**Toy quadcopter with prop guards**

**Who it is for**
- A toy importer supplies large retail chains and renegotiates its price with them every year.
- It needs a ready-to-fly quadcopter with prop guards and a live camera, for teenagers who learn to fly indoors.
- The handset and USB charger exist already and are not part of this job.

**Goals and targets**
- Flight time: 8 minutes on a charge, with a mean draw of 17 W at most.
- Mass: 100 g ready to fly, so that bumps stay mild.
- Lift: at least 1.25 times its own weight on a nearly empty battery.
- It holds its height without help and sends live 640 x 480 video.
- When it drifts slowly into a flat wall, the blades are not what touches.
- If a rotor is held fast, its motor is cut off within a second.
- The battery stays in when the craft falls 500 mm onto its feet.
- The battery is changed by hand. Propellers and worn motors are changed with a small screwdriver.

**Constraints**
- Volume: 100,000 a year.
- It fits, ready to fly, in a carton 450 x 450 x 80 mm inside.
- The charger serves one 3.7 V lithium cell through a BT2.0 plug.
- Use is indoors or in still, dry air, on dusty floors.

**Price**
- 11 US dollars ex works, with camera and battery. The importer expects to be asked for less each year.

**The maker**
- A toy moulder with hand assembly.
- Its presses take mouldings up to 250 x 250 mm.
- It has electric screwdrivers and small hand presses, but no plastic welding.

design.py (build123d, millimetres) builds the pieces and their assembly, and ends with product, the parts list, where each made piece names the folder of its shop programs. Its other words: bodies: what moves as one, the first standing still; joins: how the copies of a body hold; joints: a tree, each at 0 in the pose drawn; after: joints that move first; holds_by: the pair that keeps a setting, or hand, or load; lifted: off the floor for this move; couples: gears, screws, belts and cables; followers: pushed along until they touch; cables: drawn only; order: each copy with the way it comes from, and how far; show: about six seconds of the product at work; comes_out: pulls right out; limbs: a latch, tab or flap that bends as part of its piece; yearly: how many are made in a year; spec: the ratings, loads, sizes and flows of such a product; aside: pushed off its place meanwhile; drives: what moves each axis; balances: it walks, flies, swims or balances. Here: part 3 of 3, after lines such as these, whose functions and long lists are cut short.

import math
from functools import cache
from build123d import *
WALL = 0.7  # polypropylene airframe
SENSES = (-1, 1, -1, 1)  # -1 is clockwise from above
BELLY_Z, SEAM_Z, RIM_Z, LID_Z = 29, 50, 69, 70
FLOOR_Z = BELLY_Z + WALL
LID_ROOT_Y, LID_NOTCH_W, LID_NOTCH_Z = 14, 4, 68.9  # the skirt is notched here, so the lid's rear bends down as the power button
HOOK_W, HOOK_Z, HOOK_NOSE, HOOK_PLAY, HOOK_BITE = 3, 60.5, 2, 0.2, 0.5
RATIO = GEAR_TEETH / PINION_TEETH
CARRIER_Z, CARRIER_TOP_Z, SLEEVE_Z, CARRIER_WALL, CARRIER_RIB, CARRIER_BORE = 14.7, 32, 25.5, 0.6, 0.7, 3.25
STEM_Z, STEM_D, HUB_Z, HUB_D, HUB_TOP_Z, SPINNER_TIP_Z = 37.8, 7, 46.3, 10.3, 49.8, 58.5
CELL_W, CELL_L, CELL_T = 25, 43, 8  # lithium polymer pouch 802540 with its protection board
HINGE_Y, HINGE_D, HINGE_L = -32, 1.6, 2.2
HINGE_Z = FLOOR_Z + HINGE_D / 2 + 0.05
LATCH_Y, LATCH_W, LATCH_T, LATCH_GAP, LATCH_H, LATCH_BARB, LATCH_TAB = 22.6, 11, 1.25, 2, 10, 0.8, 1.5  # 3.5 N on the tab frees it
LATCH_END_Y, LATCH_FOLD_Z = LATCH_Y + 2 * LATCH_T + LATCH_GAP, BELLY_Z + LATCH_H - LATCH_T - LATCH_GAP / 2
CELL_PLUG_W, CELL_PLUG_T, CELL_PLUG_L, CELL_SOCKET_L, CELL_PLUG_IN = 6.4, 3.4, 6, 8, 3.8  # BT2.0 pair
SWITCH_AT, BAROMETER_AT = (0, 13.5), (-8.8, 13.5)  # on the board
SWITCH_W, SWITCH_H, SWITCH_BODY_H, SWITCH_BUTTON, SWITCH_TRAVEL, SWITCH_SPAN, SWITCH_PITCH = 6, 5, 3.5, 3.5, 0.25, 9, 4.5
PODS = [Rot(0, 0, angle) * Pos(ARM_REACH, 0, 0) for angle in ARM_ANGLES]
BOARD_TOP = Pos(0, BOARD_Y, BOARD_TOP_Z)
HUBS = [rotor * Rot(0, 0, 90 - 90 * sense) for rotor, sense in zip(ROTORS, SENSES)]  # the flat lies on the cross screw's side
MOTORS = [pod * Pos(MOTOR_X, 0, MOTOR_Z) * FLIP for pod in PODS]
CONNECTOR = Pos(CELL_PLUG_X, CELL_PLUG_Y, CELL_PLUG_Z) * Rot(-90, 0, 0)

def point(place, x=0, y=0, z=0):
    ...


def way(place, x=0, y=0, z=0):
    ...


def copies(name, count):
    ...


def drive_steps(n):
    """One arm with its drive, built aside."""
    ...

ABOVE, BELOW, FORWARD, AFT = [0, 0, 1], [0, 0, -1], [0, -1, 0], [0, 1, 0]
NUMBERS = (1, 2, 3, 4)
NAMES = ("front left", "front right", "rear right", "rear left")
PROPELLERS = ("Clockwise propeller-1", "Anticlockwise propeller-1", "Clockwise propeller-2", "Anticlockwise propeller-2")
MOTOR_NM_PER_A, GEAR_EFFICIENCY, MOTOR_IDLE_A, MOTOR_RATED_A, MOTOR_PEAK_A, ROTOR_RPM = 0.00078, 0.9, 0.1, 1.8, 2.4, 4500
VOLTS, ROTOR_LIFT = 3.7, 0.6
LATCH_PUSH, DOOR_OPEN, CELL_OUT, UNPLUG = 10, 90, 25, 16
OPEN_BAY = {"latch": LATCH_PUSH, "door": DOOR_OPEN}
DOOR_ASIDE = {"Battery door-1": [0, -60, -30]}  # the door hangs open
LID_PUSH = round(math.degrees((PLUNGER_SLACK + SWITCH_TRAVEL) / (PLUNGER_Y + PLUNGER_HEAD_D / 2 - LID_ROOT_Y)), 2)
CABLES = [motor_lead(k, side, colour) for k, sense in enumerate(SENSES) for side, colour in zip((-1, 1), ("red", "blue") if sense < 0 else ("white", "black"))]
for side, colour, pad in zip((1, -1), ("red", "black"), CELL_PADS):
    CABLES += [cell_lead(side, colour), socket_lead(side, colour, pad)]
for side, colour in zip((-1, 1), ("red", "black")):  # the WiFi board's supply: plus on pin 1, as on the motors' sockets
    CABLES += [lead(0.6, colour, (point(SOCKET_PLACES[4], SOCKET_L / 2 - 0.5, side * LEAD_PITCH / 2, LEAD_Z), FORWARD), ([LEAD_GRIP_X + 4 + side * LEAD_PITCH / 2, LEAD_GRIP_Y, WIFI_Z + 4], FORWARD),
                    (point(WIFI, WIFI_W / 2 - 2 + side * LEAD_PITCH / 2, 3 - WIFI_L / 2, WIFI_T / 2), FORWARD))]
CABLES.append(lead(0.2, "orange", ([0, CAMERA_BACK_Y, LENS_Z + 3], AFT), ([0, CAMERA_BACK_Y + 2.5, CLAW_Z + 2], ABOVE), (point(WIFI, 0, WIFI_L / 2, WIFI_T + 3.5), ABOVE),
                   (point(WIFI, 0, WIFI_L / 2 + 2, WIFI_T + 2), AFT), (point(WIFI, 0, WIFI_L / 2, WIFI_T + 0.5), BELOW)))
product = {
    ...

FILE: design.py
    "joints": [
        *[{"name": f"{name} rotor", "type": "hinge", "on": "frame", "moves": f"{name} rotor", "at": point(pod, z=CARRIER_TOP_Z - 1), "axis": ABOVE} for name, pod in zip(NAMES, PODS)],
        *[{"name": f"{name} motor", "type": "hinge", "on": "frame", "moves": f"{name} armature", "at": point(motor), "axis": ABOVE} for name, motor in zip(NAMES, MOTORS)],
        {"name": "door", "type": "hinge", "on": "frame", "moves": "door", "at": [0, HINGE_Y, HINGE_Z], "axis": [-1, 0, 0], "range": [0, DOOR_OPEN], "after": {"latch": LATCH_PUSH},
         "holds_by": ["Battery door-1", "Lower bowl-1"], "lifted": True},
        {"name": "battery", "type": "slide", "on": "frame", "moves": "battery", "at": [0, 0, FLOOR_Z + CELL_T / 2], "axis": BELOW, "range": [0, CELL_OUT], "comes_out": True, "lifted": True},
        {"name": "unplug", "type": "slide", "on": "battery", "moves": "socket", "at": point(CONNECTOR), "axis": AFT, "range": [0, UNPLUG], "comes_out": True,
         "after": OPEN_BAY, "holds_by": ["Battery socket-1", "Battery plug-1"], "lifted": True},
        {"name": "power", "type": "slide", "on": "frame", "moves": "button", "at": point(BOARD_TOP, *SWITCH_AT, SWITCH_H), "axis": BELOW, "range": [0, SWITCH_TRAVEL]},
    ],
    "limbs": [
        {"name": "latch", "of": "Battery door-1", "box": [[-LATCH_W, LATCH_END_Y - LATCH_T - 0.4, BELLY_Z - 3], [LATCH_W, LATCH_END_Y + 2, LATCH_FOLD_Z]],
         "at": [0, LATCH_END_Y - LATCH_T / 2, LATCH_FOLD_Z], "axis": [-1, 0, 0], "range": [0, LATCH_PUSH]},
        {"name": "lid", "of": "Lid-1", "box": [[-50, LID_ROOT_Y, HOOK_Z - 3], [50, 50, LID_Z + 1]],
         "at": [0, LID_ROOT_Y, LID_Z - WALL / 2], "axis": [-1, 0, 0], "range": [0, LID_PUSH]},
    ],
    "followers": [{"joint": "power", "between": ["Switch plunger-1", "lid"], "toward": -1},
                  {"joint": "battery", "between": ["Battery-1", "Battery door-1"], "toward": 1}],  # the cell lies on the door, and sinks out of the bay as that opens
    "couples": [{"follows": f"{name} motor", "drive": f"{name} rotor", "ratio": -RATIO, "between": [f"Pinion-{n}", f"Spur gear-{n}"]} for n, name in zip(NUMBERS, NAMES)],
    "drives": [{"joint": f"{name} rotor", "by": [f"Motor can-{n}", f"Motor shaft-{n}"], "speed": ROTOR_RPM * 360 / 60, "brake": False,
                "rated": round((MOTOR_RATED_A - MOTOR_IDLE_A) * MOTOR_NM_PER_A * RATIO * GEAR_EFFICIENCY, 4),
                "peak": round((MOTOR_PEAK_A - MOTOR_IDLE_A) * MOTOR_NM_PER_A * RATIO * GEAR_EFFICIENCY, 4)} for n, name in zip(NUMBERS, NAMES)],
    "cables": CABLES,
    "order": [
        *[step for n in NUMBERS for step in drive_steps(n)],
        {"group": "board", "steps": [{"put": ["Flight board-1"]}, {"put": ["Switch body-1", "Switch button-1"], "from": ABOVE, "travel": 10},
                                     {"put": copies("Board socket", 5), "from": ABOVE, "travel": 10}, {"put": copies("Grommet", 4), "from": ABOVE, "travel": 10},
                                     {"put": ["Barometer foam-1"], "from": ABOVE, "travel": 10}]},
        {"put": ["Lower bowl-1"]},
        *[{"put": [f"@arm {n}"], "from": BELOW, "travel": 20} for n in NUMBERS],
        {"put": copies("Arm screw", 8)[4:], "from": BELOW, "travel": 15},
        {"put": copies("Wire cover", 4), "from": BELOW, "travel": 15},
        {"put": copies("Arm screw", 4), "from": BELOW, "travel": 15},
        {"put": ["Camera head-1"], "path": [[0, 4, 0], [0, 0, 25]]},
        {"put": ["Battery door-1"], "from": ABOVE, "travel": 30},
        {"group": "cage", "steps": [{"put": ["Battery cage-1"]}, {"put": ["Battery pad-1"], "from": BELOW, "travel": 15},
                                    {"put": ["Tape pad-1"], "from": FORWARD, "travel": 15}, {"put": ["WiFi board-1"], "from": FORWARD, "travel": 15}]},
        {"put": ["@cage"], "from": ABOVE, "travel": 30},
        {"put": copies("Cage screw", 4), "from": ABOVE, "travel": 25},
        {"put": ["Battery socket-1"], "path": [[0, -18, 0], [0, 0, 25]]},  # it hangs on the board's leads, and is passed down before the cage's front bar
        {"put": ["@board"], "from": ABOVE, "travel": 20},
        {"put": copies("Board screw", 4), "from": ABOVE, "travel": 20},
        {"put": copies("Lead plug", 5), "from": ABOVE, "travel": 15},
        {"put": ["Upper shell-1"], "from": ABOVE, "travel": 20},
        {"put": copies("Shell screw", 4), "from": BELOW, "travel": 35},
        {"put": ["Switch plunger-1"], "from": ABOVE, "travel": 30},
        {"put": ["Lid-1"], "from": ABOVE, "travel": 15},
        {"put": copies("Foot", 4), "from": BELOW, "travel": 25},
        {"put": copies("Peg guard", 2), "from": BELOW, "travel": 55},
        {"put": copies("Socket guard", 2), "from": BELOW, "travel": 55},
        {"put": copies("Foot screw", 8), "from": BELOW, "travel": 35},
        {"put": list(PROPELLERS), "from": ABOVE, "travel": 20},
        *[{"put": [f"Propeller screw-{n}"], "from": way(hub, 0, -1), "travel": 12} for n, hub in zip(NUMBERS, HUBS)],
        {"put": copies("Spinner", 4), "from": ABOVE, "travel": 10},
        {"put": ["Battery plug-1"], "path": [[0, -CELL_PLUG_IN - 1, 0], [0, 0, -CELL_OUT]], "aside": DOOR_ASIDE},
        {"put": ["Battery-1"], "from": BELOW, "travel": CELL_OUT, "aside": DOOR_ASIDE},
    ],
    "show": [
        {"move": {"lid": LID_PUSH}, "seconds": 0.4},
        {"move": {"lid": 0}, "light": True, "seconds": 0.4},
        {"move": {f"{name} rotor": 360 * sense for name, sense in zip(NAMES, SENSES)}, "seconds": 1.5},
        {"move": {f"{name} rotor": 2520 * sense for name, sense in zip(NAMES, SENSES)}, "seconds": 4, "steady": True},
    ],
    "spec": {"size": [400, 400, 70], "grams": 100, "volts": VOLTS, "watts": 17, "run_hours": 0.13,
             "loads": [{"on": propeller, "newtons": ROTOR_LIFT, "way": ABOVE, "at": point(pod, z=HUB_Z)} for propeller, pod in zip(PROPELLERS, PODS)]},
}
